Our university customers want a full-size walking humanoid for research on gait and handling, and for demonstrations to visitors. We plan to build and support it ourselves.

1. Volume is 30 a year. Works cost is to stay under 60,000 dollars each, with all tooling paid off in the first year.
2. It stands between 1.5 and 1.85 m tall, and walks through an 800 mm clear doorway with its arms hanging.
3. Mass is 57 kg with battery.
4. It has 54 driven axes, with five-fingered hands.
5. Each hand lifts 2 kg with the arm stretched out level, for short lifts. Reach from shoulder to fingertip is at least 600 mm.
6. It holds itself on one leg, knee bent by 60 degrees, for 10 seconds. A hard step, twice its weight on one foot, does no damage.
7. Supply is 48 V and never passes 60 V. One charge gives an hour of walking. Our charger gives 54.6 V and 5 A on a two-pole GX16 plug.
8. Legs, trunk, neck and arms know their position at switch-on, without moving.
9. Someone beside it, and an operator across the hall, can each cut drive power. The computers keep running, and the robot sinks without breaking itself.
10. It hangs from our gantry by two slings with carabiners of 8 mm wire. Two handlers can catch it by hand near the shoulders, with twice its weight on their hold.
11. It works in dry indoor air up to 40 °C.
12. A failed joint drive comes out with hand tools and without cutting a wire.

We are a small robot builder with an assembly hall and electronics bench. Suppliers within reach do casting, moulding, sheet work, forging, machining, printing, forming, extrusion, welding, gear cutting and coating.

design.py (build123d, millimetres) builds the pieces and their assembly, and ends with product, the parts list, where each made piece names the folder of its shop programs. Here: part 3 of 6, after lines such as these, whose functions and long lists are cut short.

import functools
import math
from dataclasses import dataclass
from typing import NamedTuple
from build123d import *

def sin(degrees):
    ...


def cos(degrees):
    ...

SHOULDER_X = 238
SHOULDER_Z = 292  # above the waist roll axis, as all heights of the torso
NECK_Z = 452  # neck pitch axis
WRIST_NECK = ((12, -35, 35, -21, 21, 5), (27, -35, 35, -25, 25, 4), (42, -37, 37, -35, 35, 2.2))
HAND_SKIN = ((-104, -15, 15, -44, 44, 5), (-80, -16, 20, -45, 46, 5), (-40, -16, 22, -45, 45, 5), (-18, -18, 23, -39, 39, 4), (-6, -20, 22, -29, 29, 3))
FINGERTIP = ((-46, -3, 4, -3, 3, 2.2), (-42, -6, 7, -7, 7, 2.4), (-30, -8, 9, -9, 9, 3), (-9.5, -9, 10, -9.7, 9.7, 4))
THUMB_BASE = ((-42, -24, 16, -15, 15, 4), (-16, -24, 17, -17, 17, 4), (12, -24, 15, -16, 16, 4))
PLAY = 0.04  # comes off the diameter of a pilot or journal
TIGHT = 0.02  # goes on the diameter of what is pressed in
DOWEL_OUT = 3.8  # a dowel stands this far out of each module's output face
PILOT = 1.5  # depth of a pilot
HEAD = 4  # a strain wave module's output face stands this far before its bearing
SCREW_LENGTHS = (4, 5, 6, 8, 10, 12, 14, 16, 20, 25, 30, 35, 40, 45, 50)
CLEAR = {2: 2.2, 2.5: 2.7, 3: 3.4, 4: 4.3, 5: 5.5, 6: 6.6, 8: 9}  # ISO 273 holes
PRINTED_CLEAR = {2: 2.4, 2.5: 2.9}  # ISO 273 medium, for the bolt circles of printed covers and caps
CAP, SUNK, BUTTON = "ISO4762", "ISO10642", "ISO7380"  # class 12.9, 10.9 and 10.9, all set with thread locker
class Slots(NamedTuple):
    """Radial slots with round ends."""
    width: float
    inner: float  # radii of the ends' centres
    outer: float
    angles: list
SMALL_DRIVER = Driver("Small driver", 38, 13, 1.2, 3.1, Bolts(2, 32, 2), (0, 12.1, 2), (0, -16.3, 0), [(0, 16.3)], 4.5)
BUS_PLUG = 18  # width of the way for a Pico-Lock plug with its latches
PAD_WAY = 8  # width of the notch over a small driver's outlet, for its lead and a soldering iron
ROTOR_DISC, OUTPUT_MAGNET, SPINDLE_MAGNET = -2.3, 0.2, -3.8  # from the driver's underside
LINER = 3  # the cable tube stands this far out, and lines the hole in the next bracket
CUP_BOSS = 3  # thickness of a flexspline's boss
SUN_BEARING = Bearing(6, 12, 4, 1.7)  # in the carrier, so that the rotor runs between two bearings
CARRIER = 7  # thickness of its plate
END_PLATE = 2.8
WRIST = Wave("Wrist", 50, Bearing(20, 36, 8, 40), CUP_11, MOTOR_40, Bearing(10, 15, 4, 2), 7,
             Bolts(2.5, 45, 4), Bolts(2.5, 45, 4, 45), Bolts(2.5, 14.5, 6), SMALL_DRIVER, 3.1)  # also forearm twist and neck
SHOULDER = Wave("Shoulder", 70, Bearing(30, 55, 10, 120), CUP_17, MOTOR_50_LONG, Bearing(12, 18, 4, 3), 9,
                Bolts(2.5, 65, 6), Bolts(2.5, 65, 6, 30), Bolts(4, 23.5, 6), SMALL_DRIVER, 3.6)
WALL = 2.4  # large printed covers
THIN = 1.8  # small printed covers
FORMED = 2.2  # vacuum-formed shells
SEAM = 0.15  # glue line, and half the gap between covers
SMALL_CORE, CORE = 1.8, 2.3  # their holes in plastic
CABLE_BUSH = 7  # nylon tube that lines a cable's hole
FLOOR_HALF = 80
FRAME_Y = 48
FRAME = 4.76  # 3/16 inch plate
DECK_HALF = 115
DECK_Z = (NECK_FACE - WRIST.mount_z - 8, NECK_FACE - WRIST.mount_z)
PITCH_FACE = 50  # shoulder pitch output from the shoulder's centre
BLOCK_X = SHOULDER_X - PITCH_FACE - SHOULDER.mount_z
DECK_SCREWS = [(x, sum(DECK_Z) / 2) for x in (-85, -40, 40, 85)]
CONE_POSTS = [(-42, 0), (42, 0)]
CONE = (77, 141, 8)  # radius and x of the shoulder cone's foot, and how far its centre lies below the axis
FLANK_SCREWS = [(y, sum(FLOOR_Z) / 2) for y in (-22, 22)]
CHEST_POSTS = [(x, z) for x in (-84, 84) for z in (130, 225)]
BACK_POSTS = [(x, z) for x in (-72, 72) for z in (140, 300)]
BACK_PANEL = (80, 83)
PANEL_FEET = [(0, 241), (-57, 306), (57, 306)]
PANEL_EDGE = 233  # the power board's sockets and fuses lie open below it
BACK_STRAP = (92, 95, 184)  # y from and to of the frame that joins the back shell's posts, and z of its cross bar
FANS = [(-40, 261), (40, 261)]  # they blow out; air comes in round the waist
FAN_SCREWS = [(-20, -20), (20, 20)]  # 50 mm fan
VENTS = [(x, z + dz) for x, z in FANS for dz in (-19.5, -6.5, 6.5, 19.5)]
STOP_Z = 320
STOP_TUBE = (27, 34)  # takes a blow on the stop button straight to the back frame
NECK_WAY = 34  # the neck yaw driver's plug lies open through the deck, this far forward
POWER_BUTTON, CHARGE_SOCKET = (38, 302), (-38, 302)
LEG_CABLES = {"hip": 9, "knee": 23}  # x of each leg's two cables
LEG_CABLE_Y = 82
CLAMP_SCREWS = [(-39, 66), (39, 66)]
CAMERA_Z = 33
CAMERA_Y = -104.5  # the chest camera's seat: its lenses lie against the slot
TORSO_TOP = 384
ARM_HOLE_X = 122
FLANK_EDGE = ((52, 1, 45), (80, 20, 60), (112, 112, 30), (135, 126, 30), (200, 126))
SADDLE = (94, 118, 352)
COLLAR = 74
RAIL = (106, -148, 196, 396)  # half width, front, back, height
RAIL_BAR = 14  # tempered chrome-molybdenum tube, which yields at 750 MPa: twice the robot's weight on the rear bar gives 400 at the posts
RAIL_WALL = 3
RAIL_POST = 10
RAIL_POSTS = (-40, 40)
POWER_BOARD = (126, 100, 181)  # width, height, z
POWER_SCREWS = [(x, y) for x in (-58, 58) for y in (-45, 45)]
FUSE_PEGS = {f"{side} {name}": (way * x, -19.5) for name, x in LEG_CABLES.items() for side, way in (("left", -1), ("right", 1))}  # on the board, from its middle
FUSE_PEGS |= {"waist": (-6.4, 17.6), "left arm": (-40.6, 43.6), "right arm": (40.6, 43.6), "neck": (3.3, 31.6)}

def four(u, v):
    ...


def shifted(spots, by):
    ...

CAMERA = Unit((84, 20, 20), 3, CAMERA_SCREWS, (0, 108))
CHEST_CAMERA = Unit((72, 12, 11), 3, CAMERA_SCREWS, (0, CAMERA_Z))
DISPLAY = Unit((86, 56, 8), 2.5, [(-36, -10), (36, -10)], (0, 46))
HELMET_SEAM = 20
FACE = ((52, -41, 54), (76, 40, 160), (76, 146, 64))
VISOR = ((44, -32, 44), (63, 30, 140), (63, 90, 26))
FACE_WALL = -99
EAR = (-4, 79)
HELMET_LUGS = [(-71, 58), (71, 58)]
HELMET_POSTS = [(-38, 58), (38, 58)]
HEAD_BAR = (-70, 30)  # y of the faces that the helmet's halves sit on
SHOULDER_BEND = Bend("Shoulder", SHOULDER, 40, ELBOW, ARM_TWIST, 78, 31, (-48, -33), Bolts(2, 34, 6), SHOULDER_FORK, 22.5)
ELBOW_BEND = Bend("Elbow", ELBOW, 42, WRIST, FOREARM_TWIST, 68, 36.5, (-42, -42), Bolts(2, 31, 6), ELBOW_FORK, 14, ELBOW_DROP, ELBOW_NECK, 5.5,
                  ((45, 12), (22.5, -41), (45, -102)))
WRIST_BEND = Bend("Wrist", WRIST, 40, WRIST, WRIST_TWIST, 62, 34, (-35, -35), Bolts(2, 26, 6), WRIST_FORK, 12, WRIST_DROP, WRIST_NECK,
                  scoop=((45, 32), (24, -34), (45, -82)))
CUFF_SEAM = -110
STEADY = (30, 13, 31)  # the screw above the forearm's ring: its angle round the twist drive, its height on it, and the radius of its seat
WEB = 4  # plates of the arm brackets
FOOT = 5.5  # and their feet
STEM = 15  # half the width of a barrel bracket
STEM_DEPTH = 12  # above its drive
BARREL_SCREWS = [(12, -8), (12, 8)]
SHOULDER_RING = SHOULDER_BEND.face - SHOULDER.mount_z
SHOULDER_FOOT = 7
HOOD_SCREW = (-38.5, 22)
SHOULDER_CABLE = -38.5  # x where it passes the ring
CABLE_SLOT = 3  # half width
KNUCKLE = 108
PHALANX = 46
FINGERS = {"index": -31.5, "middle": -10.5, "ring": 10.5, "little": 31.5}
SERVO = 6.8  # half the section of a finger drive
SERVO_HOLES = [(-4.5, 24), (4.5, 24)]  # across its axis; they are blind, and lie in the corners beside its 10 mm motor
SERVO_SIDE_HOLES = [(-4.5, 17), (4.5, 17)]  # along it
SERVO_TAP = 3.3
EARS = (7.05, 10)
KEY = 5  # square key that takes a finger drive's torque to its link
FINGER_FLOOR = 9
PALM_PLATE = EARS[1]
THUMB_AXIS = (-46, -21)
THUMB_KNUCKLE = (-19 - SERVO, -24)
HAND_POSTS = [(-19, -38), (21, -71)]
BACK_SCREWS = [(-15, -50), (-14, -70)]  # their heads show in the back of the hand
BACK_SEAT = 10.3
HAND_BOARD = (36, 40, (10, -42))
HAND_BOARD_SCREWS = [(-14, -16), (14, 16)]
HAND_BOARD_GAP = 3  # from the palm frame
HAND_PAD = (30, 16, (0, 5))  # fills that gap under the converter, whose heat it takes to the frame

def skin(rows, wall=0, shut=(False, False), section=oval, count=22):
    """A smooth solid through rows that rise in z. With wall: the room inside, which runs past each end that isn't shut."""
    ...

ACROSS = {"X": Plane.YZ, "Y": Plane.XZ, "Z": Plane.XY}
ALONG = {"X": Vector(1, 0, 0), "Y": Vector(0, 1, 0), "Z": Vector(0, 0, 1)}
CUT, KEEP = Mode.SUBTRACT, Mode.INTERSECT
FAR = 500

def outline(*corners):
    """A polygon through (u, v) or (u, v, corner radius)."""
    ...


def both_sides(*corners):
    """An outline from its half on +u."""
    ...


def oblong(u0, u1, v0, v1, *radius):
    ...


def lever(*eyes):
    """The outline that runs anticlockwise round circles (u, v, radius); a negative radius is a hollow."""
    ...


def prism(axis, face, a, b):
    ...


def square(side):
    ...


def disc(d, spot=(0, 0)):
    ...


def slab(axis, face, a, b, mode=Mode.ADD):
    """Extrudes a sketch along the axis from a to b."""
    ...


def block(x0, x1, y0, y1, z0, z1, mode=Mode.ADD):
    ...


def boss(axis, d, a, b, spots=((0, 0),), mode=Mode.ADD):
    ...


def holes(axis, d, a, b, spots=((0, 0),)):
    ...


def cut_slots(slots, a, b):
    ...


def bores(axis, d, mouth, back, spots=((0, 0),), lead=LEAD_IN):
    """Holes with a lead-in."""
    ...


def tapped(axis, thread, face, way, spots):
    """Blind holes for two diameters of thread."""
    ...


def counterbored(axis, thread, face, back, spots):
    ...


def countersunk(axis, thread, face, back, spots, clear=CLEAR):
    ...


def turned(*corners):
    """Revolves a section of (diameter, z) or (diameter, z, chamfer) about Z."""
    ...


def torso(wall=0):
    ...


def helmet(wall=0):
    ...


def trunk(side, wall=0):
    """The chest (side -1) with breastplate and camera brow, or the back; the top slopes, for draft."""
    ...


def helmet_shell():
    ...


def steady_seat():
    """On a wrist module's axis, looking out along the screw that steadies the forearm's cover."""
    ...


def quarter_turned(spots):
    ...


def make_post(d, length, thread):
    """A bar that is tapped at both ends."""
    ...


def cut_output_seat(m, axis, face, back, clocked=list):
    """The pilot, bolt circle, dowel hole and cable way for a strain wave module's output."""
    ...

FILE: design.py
def rail_spots():
    return [(side * RAIL[0], y) for y in RAIL_POSTS for side in (-1, 1)]


def make_neck_deck():
    with BuildPart() as deck:
        block(-DECK_HALF, DECK_HALF, -FRAME_Y, FRAME_Y, *DECK_Z)
        boss("Z", WRIST.pilot - PLAY, DECK_Z[1], DECK_Z[1] + 1)
        holes("Z", 30, 0, FAR)
        slab("Z", oblong(-BUS_PLUG / 2, BUS_PLUG / 2, -NECK_WAY, 0, 4), 0, FAR, CUT)
        cut_slots(Slots(PAD_WAY, 0, -SMALL_DRIVER.outlet[1], [90]), 0, FAR)
        counterbored("Z", WRIST.mount.thread, *DECK_Z, WRIST.mount.spots)
        holes("Z", CLEAR[6], *DECK_Z, rail_spots())
        for side in (-1, 1):
            slab("Z", oblong(side * 42, side * 90, -30, 30, 10), *DECK_Z, CUT)
            tapped("Y", 4, side * FRAME_Y, -side, DECK_SCREWS)
    return deck.part


def chest_outline(gap=0):
    return both_sides(*((x + gap, z - gap, *r) for x, z, *r in FLANK_EDGE), (200 + gap, FAR))


def saddle_slots():
    return [oblong(side * SADDLE[0], side * SADDLE[1], SADDLE[2], FAR, 8.5) for side in (-1, 1)]


def arm_hole():
    return disc(2 * CONE[0] + 1, (0, SHOULDER_Z - CONE[2]))


def camera_slot():
    return lever((-42, CAMERA_Z, 4), (42, CAMERA_Z, 4))


def vent_slots():
    return [lever((x - 20, z, 3), (x + 20, z, 3)) for x, z in VENTS]


def make_trunk_shell(side):
    with BuildPart() as shell:
        add(trunk(side))
        add(trunk(side, FORMED), mode=CUT)
        slab("Y", chest_outline(), side * 0.4, side * FAR, KEEP)
        slab("X", arm_hole(), ARM_HOLE_X, FAR, CUT)
        slab("X", arm_hole(), -FAR, -ARM_HOLE_X, CUT)
        holes("Z", COLLAR + 2, TORSO_TOP - 20, FAR)
        add([prism("Y", slot, -FAR, FAR) for slot in saddle_slots() + ([camera_slot()] if side < 0 else vent_slots())], mode=CUT)
        if side > 0:
            holes("Y", 6.5, 0, FAR, BACK_POSTS)
            holes("Y", 34, 0, FAR, [(0, STOP_Z)])
            holes("Y", 26, 0, FAR, [POWER_BUTTON, CHARGE_SOCKET])
    return shell.part


@functools.cache
def make_chest_carrier():
    """The left half; the depth camera is screwed across the joint."""
    foot = -FRAME_Y - FRAME
    camera = shifted(CHEST_CAMERA.spots, CHEST_CAMERA.seat)
    with BuildPart() as carrier:
        boss("Y", 14, -FAR, foot, CHEST_POSTS)
        add(torso(FORMED + SEAM), mode=KEEP)
        slab("Y", both_sides((40, 24, 10), (90, 90, 20), (90, 228), (78, 228), (78, 94, 10), (36, 42, 6)), foot - 11, foot - 7)
        boss("Y", 12, CAMERA_Y, foot - 7, camera)
        holes("Y", CORE, foot - 11, foot, CHEST_POSTS)
        holes("Y", CLEAR[3], -FAR, 0, camera)
        holes("Y", 6.4, CAMERA_Y + 4, 0, camera)
        block(0, FAR, -FAR, FAR, -FAR, FAR, KEEP)
    return carrier.part


def make_back_carrier():
    """Holds fans, buttons and inlet. It is screwed to the frame and plugged in while the back is open, and stays there when the shell comes off."""
    foot, stop = FRAME_Y + FRAME, [(0, STOP_Z)]
    with BuildPart() as carrier:
        slab("Y", both_sides((64.5, PANEL_EDGE, 4), (64.5, 312, 6), (12, STOP_Z + 18, 8)), *BACK_PANEL)
        add(torso(FORMED + 0.6), mode=KEEP)
        boss("Y", 11, foot, BACK_PANEL[0], PANEL_FEET)
        boss("Y", STOP_TUBE[1], foot, BACK_PANEL[0], stop)
        holes("Y", STOP_TUBE[0], foot, BACK_PANEL[0], stop)
        for fan in FANS:
            boss("Y", 8, BACK_PANEL[0] - 5, BACK_PANEL[0], shifted(FAN_SCREWS, fan))
            holes("Y", CORE, 0, FAR, shifted(FAN_SCREWS, fan))
        holes("Y", 44, 0, FAR, FANS)
        holes("Y", 16.2, 0, FAR, [*stop, POWER_BUTTON, CHARGE_SOCKET])  # 16 mm panel buttons, and an inlet for a GX16 plug
        holes("Y", CLEAR[3], 0, FAR, PANEL_FEET)
        holes("Y", 7, foot + 3.5, FAR, PANEL_FEET)
    return carrier.part


def make_back_shell_carrier():
    """Bonded into the back shell, which has no lead on it."""
    foot, (x, low), high, (*across, z) = FRAME_Y + FRAME, BACK_POSTS[2], BACK_POSTS[3][1], BACK_STRAP
    with BuildPart() as carrier:
        boss("Y", 14, foot, FAR, BACK_POSTS)
        add(torso(FORMED + SEAM), mode=KEEP)
        slab("Y", both_sides((x - 5, z - 5), (x - 5, low), (x + 5, low), (x + 5, high), (x - 5, high), (x - 5, z + 5)), *across)
        holes("Y", CLEAR[3], 0, FAR, BACK_POSTS)
        holes("Y", 7, foot + 3.5, FAR, BACK_POSTS)
    return carrier.part


def make_cable_clamp():
    """Grips the four flat leg cables, on edge, where they leave the torso."""
    foot, y, z = FRAME_Y + FRAME, LEG_CABLE_Y, CLAMP_SCREWS[0][1]
    with BuildPart() as clamp:
        slab("Z", both_sides((44, foot), (44, foot + 4), (29, foot + 4, 3), (29, y + 7, 2)), z - 4, z + 4)
        slab("Z", oblong(-24, 24, foot + 4, y - 10, 3), 0, FAR, CUT)
        for x in (side * x for side in (-1, 1) for x in LEG_CABLES.values()):
            slab("Z", lever((x, y - 3.5, 2.35), (x, y + 3.5, 2.35)), 0, FAR, CUT)
            block(x - 1.8, x + 1.8, y, FAR, 0, FAR, CUT)
        slab("Z", lever((0, y - 4, 2.1), (0, FAR, 2.1)), 0, FAR, CUT)  # the waist's cable
        holes("Y", CLEAR[3], 0, FAR, CLAMP_SCREWS)
    return clamp.part


def make_fan():
    with BuildPart() as fan:
        slab("Z", oblong(-25, 25, -25, 25, 4), 0, 10)
        holes("Z", 47, 0, 10)
        holes("Z", CLEAR[3], 0, 10, four(20, 20))
        boss("Z", 24, 1, 10)
        block(-24, 24, -2, 2, 8, 10)
        block(-2, 2, -24, 24, 8, 10)
    return fan.part


def make_stop_button():
    panel = BACK_PANEL[0] - BACK_PANEL[1]
    with BuildPart() as button:
        turned((0, -28), (15, -28), (15, panel - 8), (16, panel - 8), (16, 0), (20, 0), (20, 5), (14, 5), (14, 13), (30, 13), (30, 27, 4), (0, 27))
    return button.part


def make_power_button():
    with BuildPart() as button:
        turned((0, -26), (15, -26), (15, -15), (16, -15), (16, 0), (18, 0), (18, 2, 0.8), (12, 2), (12, 2.3), (0, 2.3))
    return button.part


def make_charge_socket():
    with BuildPart() as inlet:
        turned((0, -7.5), (16, -7.5), (16, -2.5), (19, -2.5), (19, 0), (16, 0), (16, 11.5), (13, 11.5), (13, 2), (0, 2))
        boss("Z", 2, 2, 9, [(-3.8, 0), (3.8, 0)])
    return inlet.part


@functools.cache
def make_flank_cover():
    with BuildPart() as cover:
        add(torso())
        add(torso(WALL), mode=CUT)
        slab("Y", chest_outline(0.6), -FAR, FAR, CUT)
        block(-FAR, SEAM, -FAR, FAR, -FAR, FAR, CUT)
        add([prism("X", disc(11, spot), FLOOR_HALF, FAR) & torso(WALL / 2) for spot in FLANK_SCREWS])
        holes("X", CLEAR[3], 0, FAR, FLANK_SCREWS)
        holes("X", 6.4, FLOOR_HALF + 4, FAR, FLANK_SCREWS)
    return cover.part


def make_shoulder_cone():
    """Around the shoulder pitch axis, which is x."""
    radius, foot, low = CONE
    mouth = SHOULDER_X - PITCH_FACE - 11

    def body(wall):
        tilted = Plane((foot - wall / 2, 0, -low), x_dir=(0, 1, 0), z_dir=(cos(6), 0, sin(6)))
        rings = [Wire.make_circle(radius - wall, Plane.YZ.offset(124 - wall).shift_origin((124 - wall, 0, -low))), Wire.make_circle(radius - wall, tilted),
                 Wire.make_circle(45 - wall, Plane.YZ.offset(mouth - 5 - wall))]
        return Solid.make_loft(rings, ruled=True)

    with BuildPart() as cone:
        add(body(0))
        boss("X", 86, mouth - 6, mouth)
        add(body(WALL), mode=CUT)
        boss("X", 9, BLOCK_X, mouth - 8, CONE_POSTS)
        holes("X", SHOULDER.od + 2, 0, FAR)
        holes("X", CORE, BLOCK_X, BLOCK_X + 9, CONE_POSTS)
        slab("Y", oblong(0, BLOCK_X, -22, 22, 4), -FAR, FAR, CUT)  # reaches the block's screws
    return cone.part


@functools.cache
def make_rail_saddle():
    with BuildPart() as saddle:
        slab("Y", oblong(SADDLE[0] + 0.5, SADDLE[1] - 0.5, SADDLE[2] + 0.5, FAR, 8), -FAR, FAR)
        add(Pos(0, 0, 2) * torso(), mode=KEEP)
        block(RAIL[0] - 7, RAIL[0] + 7, -47, 47, DECK_Z[1], SADDLE[2] + 4)
        holes("Z", RAIL_POST + 0.6, 0, FAR, rail_spots())
    return saddle.part


def make_rail_bar(length, posts=()):
    """A tube along x from 0 to length, mitred at both ends. The posts are let through it and welded above and below, which gives back more metal than their holes take."""
    with BuildPart() as bar:
        boss("X", RAIL_BAR, -RAIL_BAR, length + RAIL_BAR)
        holes("X", RAIL_BAR - 2 * RAIL_WALL, -RAIL_BAR, length + RAIL_BAR)
        slab("Z", outline((-10, -10), (length + 10, -10), (length - 10, 10), (10, 10)), -FAR, FAR, KEEP)
        for x in posts:
            holes("Z", RAIL_POST + 0.2, -FAR, FAR, [(x, 0)])
    return bar.part


def make_rail_post():
    return make_post(RAIL_POST, RAIL[3] + RAIL_BAR / 2 + 0.5 - DECK_Z[1], 6)


def make_eye_bolt():
    with BuildPart() as eye:
        with Locations(Location((0, 0, 14), (90, 0, 0))):
            Torus(10, 3)
        boss("Z", 13, 0, 4.5)
        boss("Z", 6, -12, 0)
    return eye.part


def make_neck_collar():
    top = NECK_Z - WRIST_NECK[-1][0] - 1 - DECK_Z[1]
    with BuildPart() as collar:
        turned((WRIST.od + 0.4, 0), (COLLAR, 0), (COLLAR, top), (COLLAR - 2.6, top), (COLLAR - 2.6, 3), (WRIST.od + 0.4, 3))
        block(-BUS_PLUG / 2, BUS_PLUG / 2, 1 - NECK_WAY, 0, 0, FAR, CUT)
    return collar.part


# ---------------------------------------------------------------- head, around the neck pitch axis


def face_outline(rows, inset=0):
    return Face(both_sides(*rows).outer_wire().offset_2d(-inset)) if inset else both_sides(*rows)


@functools.cache
def make_helmet_front():
    with BuildPart() as shell:
        add(helmet())
        lugs = [prism("Y", oblong(x * 0.93, x * 2, z - 5, z + 5), HEAD_BAR[0] - 12, HEAD_BAR[0]) for x, z in HELMET_LUGS]
        ears = [prism("X", disc(32, EAR), side * 78, side * FAR) for side in (-1, 1)]
        add(helmet(WALL) - (lugs + ears), mode=CUT)
        block(-FAR, FAR, HELMET_SEAM - SEAM, FAR, -FAR, FAR, CUT)
        slab("Y", face_outline(FACE), -FAR, -96, CUT)
        cut_neck_opening()
        holes("Y", CORE, HEAD_BAR[0] - 8, HEAD_BAR[0], HELMET_LUGS)
        holes("X", 16.2, -FAR, FAR, [EAR])
        add([Solid.make_cone(9, 21, 12, Plane((side * 83, *EAR), z_dir=(side, 0, 0))) for side in (-1, 1)], mode=CUT)
        block(-FAR, 0, -FAR, FAR, -FAR, FAR, CUT)  # two halves that fit the powder chamber, bonded without a gap
    return shell.part


def cut_neck_opening():
    slab("Z", oblong(-50, 50, -62, 64, 22), -FAR, 12, CUT)
    slab("Z", oblong(-39, 39, -97, 0, 12), -FAR, -20, CUT)  # the chin clears the chest as the head nods


def make_helmet_back():
    with BuildPart() as shell:
        add(helmet())
        add(helmet(WALL) - [prism("Y", disc(11, spot), HEAD_BAR[1], FAR) for spot in HELMET_POSTS], mode=CUT)
        block(-FAR, FAR, -FAR, HELMET_SEAM + SEAM, -FAR, FAR, CUT)
        cut_neck_opening()
        holes("Y", CLEAR[3], 0, FAR, HELMET_POSTS)
        holes("Y", 7, HEAD_BAR[1] + 3, FAR, HELMET_POSTS)
    return shell.part


def make_face_panel():
    with BuildPart() as panel:
        add(helmet_shell())
        slab("Y", face_outline(FACE, SEAM), -FAR, -96 - SEAM, KEEP)
        slab("Y", face_outline(VISOR), -FAR, 0, CUT)
        slab("Y", lever((-36, CAMERA.seat[1], 7), (36, CAMERA.seat[1], 7)), -FAR, 0, CUT)
    return panel.part


def make_visor():
    with BuildPart() as visor:
        add(helmet_shell())
        slab("Y", face_outline(VISOR, SEAM), -FAR, -96, KEEP)
    return visor.part


def make_head_frame():
    low = -WRIST_BEND.seat
    with BuildPart() as skull:
        block(-45, 45, FACE_WALL, HEAD_BAR[1], low, low + 8)
        slab("Y", oblong(-45, 45, 24, 118, 6), FACE_WALL, FACE_WALL + 4)
        block(-75.5, 75.5, HEAD_BAR[0], HEAD_BAR[0] + 6, low - 2, low + 10)
        holes("Z", WRIST.pilot + 0.2, low, low + 1.2)
        holes("Z", 30, low, low + 8)
        slab("Z", oblong(-32, 32, -60, -30, 6), low, low + 8, CUT)
        holes("Z", SMALL_CORE, low, low + 8, WRIST.mount.spots)
        holes("Y", CLEAR[3], -FAR, 0, HELMET_LUGS)
        holes("Y", CORE, HEAD_BAR[1] - 9, HEAD_BAR[1], HELMET_POSTS)
        for unit in (CAMERA, DISPLAY):
            holes("Y", CLEAR[unit.thread], FACE_WALL, FACE_WALL + 4, shifted(unit.spots, unit.seat))
        holes("Y", 12, FACE_WALL, FACE_WALL + 4, [CAMERA.seat, (0, 40)])  # plugs
    return skull.part


# ---------------------------------------------------------------- arm


def make_shoulder_bracket():
    """From the shoulder pitch output to a ring round the roll drive."""
    foot = -PITCH_FACE + SHOULDER_FOOT
    with BuildPart() as bracket:
        slab("Y", lever((0, 0, 36), (-100, 0, 18)), SHOULDER_RING - 6, SHOULDER_RING)
        block(-FAR, foot, -FAR, FAR, -FAR, FAR, CUT)
        slab("X", oblong(-23, 23, -29, 29, 6), -PITCH_FACE - PILOT, foot)
        cut_output_seat(SHOULDER, "X", -PITCH_FACE, foot)
        bores("Y", SHOULDER.pilot, SHOULDER_RING, -FAR)
        holes("Y", CLEAR[SHOULDER.mount.thread], -FAR, FAR, SHOULDER.mount.spots)
        holes("Y", 2.5, -FAR, FAR, [(HOOD_SCREW[0], side * HOOD_SCREW[1]) for side in (-1, 1)])
        holes("Y", CABLE_BUSH + 0.1, -FAR, FAR, [(SHOULDER_CABLE, 0)])
    return bracket.part


def make_shoulder_hood(side):
    """The front (side -1) or back half of the black barrel."""
    bend, spot = SHOULDER_BEND, [(HOOD_SCREW[0], side * HOOD_SCREW[1])]
    seat, r = SHOULDER_RING - 3 + side * 3, bend.barrel / 2
    with BuildPart() as hood:
        slab("Y", lever((0, 0, r), (-80, 0, r - 1)), -bend.half, bend.half)
        block(-FAR, 1 - PITCH_FACE, -FAR, FAR, -FAR, FAR, CUT)
        add(Solid.make_cone(r, r + 50, 100, Plane.YZ.offset(-PITCH_FACE)), mode=KEEP)
        boss("X", bend.barrel - 1, -PITCH_FACE - 10, 1.5 - PITCH_FACE)
        room = prism("Y", lever((0, 0, r - 2.4), (-80, 0, r - 12)), 2 - bend.half, bend.half - 2) & Solid.make_cone(r - 3.5, r + 47.5, 102, Plane.YZ.offset(-PITCH_FACE - 2))
        add(room, mode=CUT)
        holes("X", SHOULDER.od + 2.5, -FAR, -PITCH_FACE - 0.5)
        holes("Y", SHOULDER.od + 1, -FAR, FAR)
        block(-FAR, FAR, side * SEAM, -side * FAR, -FAR, FAR, CUT)
        boss("Y", 8, seat, side * 29.5, spot)
        holes("Y", CLEAR[2.5], -FAR, FAR, spot)
        holes("Y", 5, seat + side * 3, side * FAR, spot)
    return hood.part


def make_barrel_bracket(bend):
    """From a twist drive's output down to the back of the bend drive."""
    m = bend.drive
    r = m.od / 2 + 1.3
    waist = math.ceil(math.sqrt((r + 4) ** 2 - (STEM + 4) ** 2) + 0.1)
    with BuildPart() as bracket:
        slab("X", lever((0, 0, r), (STEM + 4, waist, -4), (0, 100, STEM), (-STEM - 4, waist, -4)), bend.back, bend.back + bend.plate)
        block(bend.back + bend.plate - STEM_DEPTH, bend.back, -STEM, STEM, 0, bend.drop)
        holes("X", m.od + 0.6, 0, bend.back)
        hub = m.flange / 2 + 2.5
        neck = math.ceil(math.sqrt((hub + 9) ** 2 - (STEM + 9) ** 2) + 0.5)
        slab("Z", lever((0, 0, hub), (neck, -STEM - 9, -9), (100, 0, STEM), (neck, STEM + 9, -9)), bend.drop - FOOT, bend.drop + PILOT)
        block(-FAR, bend.back + bend.plate, -FAR, FAR, -FAR, bend.drop + PILOT, KEEP)
        slab("Z", disc(FAR) - disc(72.5), bend.drop - 8, FAR, CUT)  # turns inside the trim ring
        cut_output_seat(m, "Z", bend.drop, bend.drop - FOOT)
        slab("X", disc(m.pilot - PLAY) & oblong(-FAR, FAR, -FAR, 3), bend.back - 1, bend.back)  # the pilot leaves room for the cutter
        holes("X", 18, 0, FAR)
        slab("X", lever((0, -16, CABLE_SLOT), (0, r + 11, CABLE_SLOT)), 0, FAR, CUT)
        countersunk("X", m.mount.thread, bend.back + bend.plate, bend.back, m.mount.spots)
        holes("X", 2, bend.back - 1, FAR, [(side * y, z) for side in (-1, 1) for y, z in BARREL_SCREWS])
    return bracket.part


@functools.cache
def make_barrel_cover(bend):
    """The half on +y."""
    plate = bend.back + bend.plate
    with BuildPart() as cover:
        add(skin(bend.neck, count=10))
        for side in (-1, 1):
            slab("X", disc(bend.barrel + 30 * (bend is ELBOW_BEND) + 10), side * bend.half, side * FAR, CUT)  # the fork's cheeks
        boss("X", bend.barrel, -bend.half, bend.half)
        add(skin(bend.neck, THIN, count=10) & prism("Z", oblong(-plate, plate, -FAR, FAR), 0, FAR), mode=CUT)
        holes("X", bend.drive.od + 3.4, -FAR, plate)
        block(0, plate, -STEM - 1, STEM + 1, 0, FAR, CUT)
        block(-FAR, FAR, -FAR, SEAM, -FAR, FAR, CUT)
        countersunk("X", 2, bend.half, plate, BARREL_SCREWS)
    return cover.part


def make_fork_bracket(bend):
    """From the bend drive's output down to the back of the next twist drive."""
    m, below, outside, stem = bend.drive, bend.twist, -bend.face - WEB, bend.stem
    r, a = max(m.flange / 2 + 3, stem + 2), max(stem + 4.5, round(below.mount.pcd / 2 * cos(45) + 4.2))
    pads = -below.driver.outlet[1]
    toe = max(a, round(pads + PAD_WAY))
    with BuildPart() as bracket:
        slab("X", both_sides((stem, bend.seat), (stem, bend.seat + FOOT + 3, 20), (r, -r, 20), (r, r, r - 1)), outside, PILOT - bend.face)
        slab("Z", outline((outside, -stem), (6 - bend.face, -stem, 8.5), (-a, -a, 4), (toe, -a, 5), (toe, a, 5), (-a, a, 4), (6 - bend.face, stem, 8.5), (outside, stem)),
             bend.seat, bend.seat + FOOT)
        cut_output_seat(m, "X", -bend.face, outside, quarter_turned)  # the lead runs down over the dowel, between two screws
        bores("X", m.tube + 0.2, outside, -bend.face, lead=1)
        holes("X", bend.cheek_bolts.thread, outside, PILOT - bend.face, bend.cheek_bolts.spots)
        boss("Z", below.pilot - PLAY, bend.seat - 1, bend.seat)
        holes("Z", 30, bend.seat - 1, bend.seat + FOOT)
        cut_slots(Slots(PAD_WAY, 0, pads, [0]), bend.seat - 1, bend.seat + FOOT)
        slab("X", lever((0, -r - 6, CABLE_SLOT), (0, -FAR, CABLE_SLOT)), -FAR, 0, CUT)
        (countersunk if bend is SHOULDER_BEND else counterbored)("Z", below.mount.thread, bend.seat + FOOT, bend.seat, below.mount.spots)
    return bracket.part


@functools.cache
def make_fork_cover(bend, side):
    """The half over the output (side -1) has a tongue, to which the other half is screwed."""
    way = -1 if bend is SHOULDER_BEND else 1  # the face that these screws are on
    low, high = bend.lug_spots[1][1] - 5, bend.lug_spots[0][1] + 5
    pad = prism("Z", oblong(-10, 10, way * bend.lug, way * FAR), low, high)
    posts = [prism("X", disc(6, spot), -FAR, -bend.face - WEB) for spot in bend.cheek_bolts.spots] * (side < 0)
    gap = bend.half + 0.7
    steady = Pos(0, 0, -bend.length) * Rot(0, 0, 90) * steady_seat() if bend is ELBOW_BEND and side < 0 else None
    if steady:
        posts.append(steady * prism("Z", disc(7), bend.twist.od / 2, FAR))

    def scoops(wall):
        return [prism("X", outline(*((sign * (y - wall), z) for y, z in bend.scoop)), -FAR, FAR) for sign in (-1, 1) if bend.scoop]

    with BuildPart() as cover:
        add(skin(bend.rows, count=26))
        add([skin(bend.rows, THIN, (False, True), count=26) - [pad, *posts, *scoops(THIN + 0.1)], *scoops(0)], mode=CUT)
        if bend is WRIST_BEND:
            add(prism("Z", disc(FAR), CUFF_SEAM - 0.4, CUFF_SEAM + 0.4) - skin(bend.rows, 0.5, count=26), mode=CUT)
        if steady:
            add([steady * prism("Z", disc(d), start, FAR) for d, start in ((PRINTED_CLEAR[2], 0), (4.2, STEADY[2]))], mode=CUT)
        block(side * SEAM, -side * FAR, -FAR, FAR, -FAR, FAR, CUT)
        slab("X", outline((-FAR, bend.slots[0]), (-1, bend.slots[0]), (1, bend.slots[1]), (FAR, bend.slots[1]), (0, FAR)), -gap, gap, CUT)
        if side < 0:
            block(-9, 9, way * (bend.lug - 4.5), way * bend.lug, low + 1, high - 1)
            holes("Y", SMALL_CORE, 0, way * FAR, bend.lug_spots)
            holes("X", PRINTED_CLEAR[bend.cheek_bolts.thread], -FAR, 0, bend.cheek_bolts.spots)
            holes("X", 4.2, -FAR, -bend.face - WEB - 2.5, bend.cheek_bolts.spots)
        else:
            holes("Y", 2.5, 0, way * FAR, bend.lug_spots)
            holes("Y", 4.8, way * (bend.lug + 2), way * FAR, bend.lug_spots)
    return cover.part


def make_arm_ring(bend):
    """A half ring on the end of each of a fork's covers, so that they still come off; they end at z = 0."""
    end = 2 * bend.rows[0][2]
    with BuildPart() as ring:
        turned((end, -1), (end, -7), (end + 3.4, -7, 0.8), (end + 3.4, 1.5, 0.4), (end + 1.3, 1.5), (end + 1.3, 0), (end - 2, 0), (end - 2, -1))
        block(-FAR, SEAM, -FAR, FAR, -FAR, FAR, CUT)
    return ring.part


# ---------------------------------------------------------------- hand: the left one, its back to +x and its thumb to -y


def servo_spots():
    """Where the five drives in the palm are screwed on."""
    spots = [(y + u, v - KNUCKLE) for name, y in FINGERS.items() if name != "index" for u, v in SERVO_HOLES]
    return spots + shifted(SERVO_SIDE_HOLES, (FINGERS["index"], PHALANX - KNUCKLE)) + shifted([spot[::-1] for spot in SERVO_HOLES], THUMB_AXIS)

@functools.cache
def make_palm_frame():
    end = 12 - KNUCKLE
    with BuildPart() as palm:
        slab("X", outline((-16, 0), (-16, -11, 3.5), (-29, -13), (-39.5, -40), (-39.5, -53), (-19, -53, 5), (-19, end), (39.5, end), (39.5, -78), (36, -30, 10), (16, -11, 5), (16, 0)),
             -PALM_PLATE, -SERVO)
        slab("Z", oblong(-16, 16, -16, 16, 5), -FOOT, PILOT)
        cut_output_seat(WRIST, "Z", 0, -FOOT)
        countersunk("X", 2, -PALM_PLATE, -SERVO, servo_spots())
        holes("X", CLEAR[3], -PALM_PLATE, -SERVO, HAND_POSTS)
        holes("X", 2, -PALM_PLATE, -SERVO, shifted(four(*HAND_BOARD_SCREWS[1]), HAND_BOARD[2]) + BACK_SCREWS)
    return palm.part


@functools.cache
def make_hand_cover(side):
    """The white back (side 1) or the black palm."""
    seat = -SERVO if side > 0 else -PALM_PLATE
    with BuildPart() as cover:
        add(skin(HAND_SKIN, count=12))
        add(skin(HAND_SKIN, THIN, count=12), mode=CUT)
        block(3 + side * SEAM, -side * FAR, -FAR, FAR, -FAR, FAR, CUT)
        posts = [disc(9, spot) for spot in HAND_POSTS] + [disc(7, spot) for spot in BACK_SCREWS] * (side > 0)
        add([prism("X", post, seat, side * FAR) & skin(HAND_SKIN, THIN / 2, count=12) for post in posts])
        block(-FAR, 11.5, -FAR, -31, -33, 0, CUT)  # the thumb
        block(-FAR, -12, -FAR, -26, -43, -30, CUT)
        block(-10.5, 10.5, -FAR, -30, -FAR, -54, CUT)  # the index spreads
        if side > 0:
            holes("X", CORE, seat, seat + 10, HAND_POSTS)
            holes("X", 2.5, seat, FAR, BACK_SCREWS)
            holes("X", 4.2, BACK_SEAT, FAR, BACK_SCREWS)
        else:
            block(-FAR, FAR, -FAR, FAR, -FAR, 15 - KNUCKLE, CUT)  # the fingers close
            holes("X", CLEAR[3], -FAR, 0, HAND_POSTS)
            holes("X", 6.2, -FAR, seat - 2, HAND_POSTS)
    return cover.part


def make_plain_board(width, height, hole, spots):
    with BuildPart() as board:
        block(-width / 2, width / 2, -height / 2, height / 2, 0, 1.6)
        holes("Z", hole, 0, 1.6, spots)
    return board.part


def make_hand_pad():
    """It is stuck on the palm frame, and drawn as the hand board's screws squeeze it."""
    width, height, (x, y) = HAND_PAD
    with BuildPart() as pad:
        block(x - width / 2, x + width / 2, y - height / 2, y + height / 2, 0, HAND_BOARD_GAP)
    return pad.part


def make_power_board():
    blank = make_plain_board(*POWER_BOARD[:2], 3.2, POWER_SCREWS)
    with BuildPart() as board:
        add(blank)
        holes("Z", 2.4, 0, FAR, list(FUSE_PEGS.values()))
    return board.part


def make_servo_case():
    """A finger drive: a 10 mm coreless motor and its gearhead fill it from z = 5 to 30, its driver lies behind, and a face gear turns the hollow output along y."""
    with BuildPart() as case:
        slab("Y", lever((0, 0, SERVO), (0, 50, SERVO)), -SERVO, SERVO)
        block(-FAR, FAR, -FAR, FAR, 32, FAR, CUT)
        holes("Y", 9.06, -FAR, FAR)
        holes("X", 2, -SERVO, SERVO_TAP - SERVO, SERVO_HOLES)
        holes("Y", 2, -SERVO, SERVO_TAP - SERVO, SERVO_SIDE_HOLES)
    return case.part


def make_servo_output():
    with BuildPart() as output:
        boss("Y", 9, -7, 7)
        chamfer(output.edges().filter_by(GeomType.CIRCLE), 0.2)
        slab("Y", square(KEY - TIGHT), -7, 7, CUT)
    return output.part


def make_finger_key():
    with BuildPart() as key:
        slab("Z", square(KEY), 0, 2 * EARS[1])
        chamfer(key.edges().filter_by(Plane.XY), 0.3)
    return key.part


def key_hole(broached):
    return square(KEY) if broached else disc(KEY - 0.2)


def make_finger_link(broached=True):
    """A channel: its ears are keyed to one drive's output, and it carries the next drive."""
    with BuildPart() as link:
        slab("Y", outline((7, 7, 6.5), (-7, 7, 6.5), (-7, -5), (-FINGER_FLOOR, -9.5), (-FINGER_FLOOR, 12 - PHALANX), (-SERVO, 12 - PHALANX), (3, 8 - PHALANX), (3, -12, 5), (7, -4)),
             -EARS[1], EARS[1])
        block(-SERVO, FAR, -EARS[0], EARS[0], -FAR, FAR, CUT)
        slab("X", oblong(-EARS[0], EARS[0], -12, FAR, 2.5), -FAR, FAR, CUT)
        slab("Y", key_hole(broached), -FAR, FAR, CUT)
        countersunk("X", 2, -FINGER_FLOOR, -SERVO, shifted(SERVO_HOLES, (0, -PHALANX)))
    return link.part


def make_finger_back():
    with BuildPart() as back:
        slab("Z", outline((3, -EARS[1]), (11, -EARS[1], 6), (11, EARS[1], 6), (3, EARS[1])), 4 - PHALANX, -2)
        block(0, 7.1, -7.2, 7.2, -FAR, FAR, CUT)
        block(0, 7.3, -FAR, FAR, -14, FAR, CUT)
        block(0, 7.3, -FAR, FAR, -FAR, 9 - PHALANX, CUT)
        block(0, FAR, -1, 1, -8, FAR, CUT)  # the lead
    return back.part


def make_fingertip():
    with BuildPart() as tip:
        add(skin(FINGERTIP, count=10))
        block(3, FAR, -FAR, FAR, -FAR, FAR, CUT)
        slab("Y", outline((7, 7, 6.5), (-7, 7, 6.5), (-7, -14), (3, -14), (3, -9), (7, -4)), -EARS[1], EARS[1])
        block(-FAR, FAR, -EARS[0], EARS[0], -9.6, FAR, CUT)
        slab("Y", square(KEY), -FAR, FAR, CUT)
        block(-FAR, -6, -FAR, FAR, -38, -22, CUT)  # the touch sensor
        slab("Y", outline((4, -9), (-2, -9), (-6.5, -24), (-6.5, -28), (4, -16)), -1, 1, CUT)  # and its lead
    return tip.part


def make_fingernail():
    with BuildPart() as nail:
        add(skin(FINGERTIP, count=10))
        block(-FAR, 3, -FAR, FAR, -FAR, FAR, CUT)
    return nail.part


def make_touch_pad():
    with BuildPart() as pad:
        slab("X", oblong(-5.5, 5.5, -37.5, -22.5, 3), -8.5, -6)
    return pad.part


def make_index_carrier(broached=True):
    """Swings about x, and carries the index finger's knuckle drive."""
    with BuildPart() as carrier:
        slab("X", lever((0, 0, 7), (0, -60, 8.5)), -EARS[1], EARS[1])
        block(-EARS[0], EARS[0], -FAR, FAR, -9.5, FAR, CUT)
        block(-SERVO, FAR, -FAR, FAR, -FAR, -13.5, CUT)
        block(-FAR, FAR, -FAR, FAR, -FAR, 13 - PHALANX, CUT)
        slab("X", key_hole(broached), -FAR, FAR, CUT)
        countersunk("X", 2, -EARS[1], -SERVO, shifted(SERVO_HOLES, (0, -PHALANX)))
    return carrier.part


def make_thumb_root(broached=True):
    """Swings about z, and carries the thumb's knuckle drive."""
    with BuildPart() as root:
        slab("Z", lever((0, 0, 7), (0, -60, 7)), -EARS[1], EARS[1])
        block(-FAR, FAR, -9.5, FAR, -EARS[0], EARS[0], CUT)
        block(-FAR, FAR, -FAR, THUMB_KNUCKLE[0] + SERVO, -FAR, FAR, CUT)
        slab("Z", key_hole(broached), -FAR, FAR, CUT)
        holes("Y", CLEAR[2], -9.5, -FAR, shifted(SERVO_HOLES, (0, THUMB_KNUCKLE[1])))
    return root.part


def make_thumb_cover(rows):
    with BuildPart() as cover:
        add(skin(rows, count=10))
        if rows is THUMB_BASE:
            slab("Y", outline((FAR, FAR), (-8, FAR), (-8, -28), (0, -43), (FAR, -43)), -FAR, FAR, KEEP)
            slab("Y", outline((7.4, -FAR), (7.4, -5), (40, 7), (40, 14), (-FAR, 14)), -EARS[1] - 0.1, EARS[1] + 0.1, CUT)
            block(0, 14, -1, 1, -8, FAR, CUT)  # the lead
        else:
            block(0, FAR, -1, 1, -9, FAR, CUT)
            block(-FAR, -3, -FAR, FAR, -FAR, FAR, CUT)
            block(-FAR, 7.4, -EARS[1] - 0.1, EARS[1] + 0.1, -16, FAR, CUT)
            slab("X", both_sides((7, -46.5), (9.7, -40), (9.7, -15)), -FAR, 3.1, CUT)
    return cover.part


# ---------------------------------------------------------------- the record of the assembly
PLACES, BODIES, MODULES = {}, {}, {}
JOINTS, JOINS, COUPLES, LOOPS, DRIVES, CABLES, TOOLS = [], [], [], [], [], [], []
BENCHES = [[]]  # the steps of the whole robot, then those of each group that is being built aside
X, Y, Z = ALONG.values()


def frame(origin=(0, 0, 0), z=Z, x=None):
    z = Vector(z)
    return Plane(origin, x_dir=x or (Y if abs(z.X) > 0.9 else X), z_dir=z).location


def point(place, p=(0, 0, 0)):
    return [round(v, 4) for v in (place * Pos(p)).position]


def heading(place, way):
    return [round(v, 6) for v in (place * Pos(way)).position - place.position]


class Link(NamedTuple):
    """A body, seen from some frame on it."""
    name: str
    place: Location

    def at(self, *where, **how):
        return self.moved(frame(*where, **how))

    def moved(self, location):
        return Link(self.name, self.place * location)

    def holds(self, piece):
        PLACES.setdefault(piece, []).append(self.place)
        copy = f"{piece}-{len(PLACES[piece])}"
        BODIES.setdefault(self.name, []).append(copy)
        return copy

    def takes(self, copies, *moves):
        """A step of the order; moves lead from the copies' place outward."""
        step = {"put": copies}
        if len(moves) == 1:
            step |= {"from": heading(self.place, moves[0].normalized()), "travel": round(moves[0].length, 1)}
        elif moves:
            step["path"] = [heading(self.place, move) for move in moves]
        BENCHES[-1].append(step)

    def put(self, piece, *moves, **joins):
        copy = self.holds(piece)
        self.takes([copy], *moves)
        JOINS.extend([copy, other, how] for how, other in joins.items())
        return copy

    def screws(self, name, axis, face, way, spots, *further):
        """Screws whose heads bear on the face and look that way along the axis."""
        out = ALONG[axis] * way
        seats = [self.at(ACROSS[axis].from_local_coords(spot) + ALONG[axis] * face, out) for spot in spots]
        self.takes([seat.holds(f"Screw {name}") for seat in seats], out * (float(name.split("x")[1]) + 8), *further)

    def via(self, *spots):
        """Corners of a cable's way."""
        return [(self.name, Vector(point(self.place, spot))) for spot in spots]

    def hinge(self, name, moves, origin, axis, angle=0, limits=None, kind="hinge"):
        """The next link, turned by its angle in the pose; limits count from the upright pose."""
        joint = {"name": name, "type": kind, "on": self.name, "moves": moves, "at": point(self.place, origin), "axis": heading(self.place, axis)}
        JOINTS.append(joint | ({"range": [round(v - angle, 2) for v in limits]} if limits else {}))
        return Link(moves, self.place * Location(Vector(origin), axis, angle))


def screw(kind, thread, grip, engage=None):
    """The longest stock screw that goes no more than engage, or two diameters, into its thread."""
    return f"{kind} M{thread}x{max(n for n in SCREW_LENGTHS if n <= grip + (engage or 2 * thread) + 1e-6)}"


def begin_group():
    BENCHES.append([])


def end_group(name):
    steps = BENCHES.pop()
    BENCHES[-1].append({"group": name, "steps": steps})
    return [f"@{name}"]


def fit_bearing(kind, bearing, outer, inner, z, move):
    rings = [outer.at((0, 0, z)).holds(f"{kind} {bearing.size} outer"), inner.at((0, 0, z)).holds(f"{kind} {bearing.size} inner")]
    outer.takes(rings, move)
    return rings


def fit_driver(m, case, capped):
    driver, board = m.driver, case.at((0, 0, m.board_z))
    board.put(f"{driver.name} board", Z * 20)
    height = driver.thickness + (driver.room + 1.2) * capped
    if capped:
        board.put(f"{driver.name} cap", Z * 20)
    board.screws(screw(SUNK if capped else CAP, driver.bolts.thread, height, 5), "Z", height, 1, driver.bolts.spots)


def fit_dowel(m, out, flange):
    out.at((*m.dowel.spots[0], -DOWEL_OUT)).put(f"Dowel {m.dowel.thread}x{m.dowel_length}", -Z * 30, press=flange)


def list_drive(m, joint, driven, case, motor, gears):
    hinge = next(j for j in JOINTS if j["name"] == joint)
    sense = round(Vector(hinge["axis"]).dot(Vector(heading(case.place, Z)))) * (1 if hinge["on"] == case.name else -1)
    COUPLES.append({"follows": f"{joint} rotor", "drive": joint, "ratio": m.ratio * sense, "between": gears, "unit": True})
    DRIVES.append({"joint": driven, "by": motor, "rated": round(m.rated, 1), "peak": round(m.peak, 1), "speed": round(6 * m.motor.rpm / abs(m.ratio))})


def wave_module(m, joint, case, out):
    """Builds a strain wave module aside. case and out: the two links, seen from its output face."""
    spin = case.hinge(f"{joint} rotor", f"{joint} rotor", (0, 0, m.wall_z), Z).at((0, 0, -m.wall_z))
    begin_group()
    housing = case.put(f"{m.name} gear housing")
    outer, inner = fit_bearing("Crossed roller", m.bearing, case, out, HEAD, -Z * 20)
    case.put(f"{m.name} nose", -Z * 20)
    flange = out.put(f"{m.name} output flange", -Z * 30, press=inner)
    fit_dowel(m, out, flange)
    out.at((0, 0, m.bearing_end)).put(f"{m.name} clamp disc", Z * 50)
    ring, cup = case.holds(f"{m.name} circular spline"), out.holds(f"{m.name} flexspline")
    case.takes([ring, cup], Z * 50)
    out.screws(screw(CAP, m.gear.boss_bolts.thread, CUP_BOSS + m.disc), "Z", m.cup_z + CUP_BOSS, 1, m.gear.boss_bolts.spots)
    begin_group()  # all that is pressed onto the shaft goes on at the bench
    shaft = spin.put(f"{m.name} rotor shaft")
    rotor = spin.put(f"{m.name} rotor", -Z * 40, glue=shaft)
    rear = fit_bearing("Ball bearing", m.rotor_bearing, case, spin, m.rear_z, Z * 20)
    front = fit_bearing("Ball bearing", m.rotor_bearing, case, spin, m.front_z, -Z * 25)
    case.put(f"{m.name} bearing shield", -Z * 25, glue=front[0])
    cam = spin.put(f"{m.name} wave generator", -Z * 25, press=shaft)
    case.takes(end_group(f"{joint} rotor set"), Z * 30)
    case.screws(screw(BUTTON, m.gear.ring_bolts.thread, m.head_z - m.ring_z, 2.5 * m.gear.ring_bolts.thread), "Z", m.head_z, 1, m.gear.ring_bolts.spots)
    begin_group()
    back = case.put(f"{m.name} motor housing")
    stator = case.put(f"{m.name} stator", -Z * 50, glue=back)
    case.at((0, 0, m.lip_z), -Z).put(f"Wave washer {m.rotor_bearing.od}", Z * 50)  # grease holds it in the bore
    case.takes(end_group(f"{joint} motor"), Z * 50)
    JOINS.extend([[outer, housing, "glue"], [rear[1], shaft, "press"], [front[1], shaft, "press"]])
    case.screws(screw(CAP, m.ties.thread, m.seam_z - m.tie_z, 8.5), "Z", m.tie_z, -1, m.ties.spots)
    spin.at((0, 0, m.board_z + ROTOR_DISC)).put(f"Encoder disc {m.rotor_bearing.bore}", Z * 20, glue=shaft)
    tube = out.at((0, 0, -LINER)).put(f"{m.name} cable tube", -Z * 100, glue=flange)
    out.at((0, 0, m.board_z + OUTPUT_MAGNET)).put(f"Encoder magnet {m.tube}", Z * 20, glue=tube)
    fit_driver(m, case, m.stepped)
    MODULES[joint] = m, case, out
    list_drive(m, joint, joint, case, [stator, rotor], [cam, cup])
    return end_group(f"{joint} module")


def planet_module(m, joint, case, out, driven=None):
    """Builds a leg module aside. driven: the joint that it works through a linkage."""
    spin = case.hinge(f"{joint} rotor", f"{joint} rotor", (0, 0, m.wall_z), Z).at((0, 0, -m.wall_z))
    begin_group()
    housing = case.put(f"{m.name} housing")
    begin_group()
    sun = spin.put(f"{m.name} sun gear")
    front = fit_bearing("Ball bearing", SUN_BEARING, out, spin, m.flange_end + CARRIER - SUN_BEARING.width, -Z * 20)
    carrier = out.put(f"{m.name} planet carrier", -Z * 50, glue=front[0])
    case.put(f"{m.name} ring gear", Z * 50)
    case.takes(end_group(f"{joint} gear set"), Z * 60)
    case.screws(f"{SUNK} M3x6", "Z", m.flange_end + 0.5, -1, m.ring_bolts.spots)
    begin_group()
    flange = out.put(f"{m.name} output flange")
    outer, inner = fit_bearing("Crossed roller", m.bearing, case, out, m.bearing_z, -Z * 25)
    out.put(f"{m.name} output ring", -Z * 20, press=flange)
    fit_dowel(m, out, flange)
    spindle = out.at((0, 0, m.floor_z)).put(f"{m.name} spindle", Z * 20, glue=flange)
    case.takes(end_group(f"{joint} output set"), -Z * 60)
    case.put(f"{m.name} bearing retainer", -Z * 25)
    case.screws(screw(SUNK, 2.5, m.face_z - m.retainer_z), "Z", m.retainer_z, -1, m.retainer_bolts.spots)
    out.screws(screw(CAP, m.carrier_bolts.thread, m.flange_end - m.floor_z, CARRIER), "Z", m.floor_z, -1, m.carrier_bolts.spots)
    stator = case.put(f"{m.name} stator", Z * 60, glue=housing)
    begin_group()
    hub = spin.put(f"{m.name} rotor hub", glue=sun)
    rotor = spin.put(f"{m.name} rotor", -Z * 40, glue=hub)
    rear = fit_bearing("Ball bearing", m.rotor_bearing, case, spin, m.wall_z - m.rotor_bearing.width, Z * 20)
    case.takes(end_group(f"{joint} rotor set"), Z * 50)
    case.put(f"{m.name} end plate", Z * 20, glue=rear[0])
    JOINS.extend([[outer, housing, "glue"], [flange, inner, "press"], [rear[1], hub, "press"], [front[1], sun, "press"]])
    case.screws(f"{BUTTON} M2.5x6", "Z", m.wall_z + END_PLATE, 1, m.end_bolts.spots)
    spin.at((0, 0, m.board_z + ROTOR_DISC)).put(f"Encoder disc {m.rotor_bearing.bore}", Z * 20, glue=hub)
    out.at((0, 0, m.board_z + SPINDLE_MAGNET)).put("Leg encoder magnet", Z * 20, glue=spindle)
    case.at((0, 0, m.wall_z + END_PLATE)).put("Thermal pad", Z * 20)
    fit_driver(m, case, True)
    MODULES[joint] = m, case, out
    list_drive(m, joint, driven or joint, case, [stator, rotor], [sun, carrier])
    return end_group(f"{joint} module")


def mount_planet(m, joint, case, out, grip, driven=None):
    """Sets a leg module into its plate from behind, and screws it from the front."""
    case.takes(planet_module(m, joint, case, out, driven), Z * 40)
    case.screws(screw(CAP, m.mount.thread, grip, 12 if m.capped else 6.3), "Z", m.mount_z - grip, -1, m.mount.spots)


def mount_wave(m, joint, case, out, grip, kind=CAP):
    case.takes(wave_module(m, joint, case, out), -Z * 45)
    case.screws(screw(kind, m.mount.thread, grip, 6 if m.stepped else None), "Z", m.mount_z + grip, 1, m.mount.spots)


def screw_output(m, out, grip, *further, kind=CAP):
    out.screws(screw(kind, m.output.thread, grip, min(2 * m.output.thread, 10)), "Z", -grip, -1, m.screws, *further)


def fit_unit(name, unit, base, grip):
    base.put(name, Z * 30)
    base.screws(screw(BUTTON, unit.thread, grip), "Z", -grip, -1, unit.spots)


def fit_crank_pin(pin, seat, screw_length):
    seat.put(pin.name, Z * 20)
    seat.screws(f"{SUNK} M{pin.thread}x{screw_length}", "Z", pin.length + pin.head, 1, [(0, 0)])


def side_name(side):
    return "left" if side > 0 else "right"


def turned_round(side):
    """What is alike in front and behind serves both sides."""
    return Rot(0, 0, 90 - 90 * side)


class Lane(NamedTuple):
    """An ankle drive turns a crank; a link takes this to a rocker on the knee axle, and a rod from there to the heel."""
    name: str
    crank: Link
    link: Link
    rocker: Link
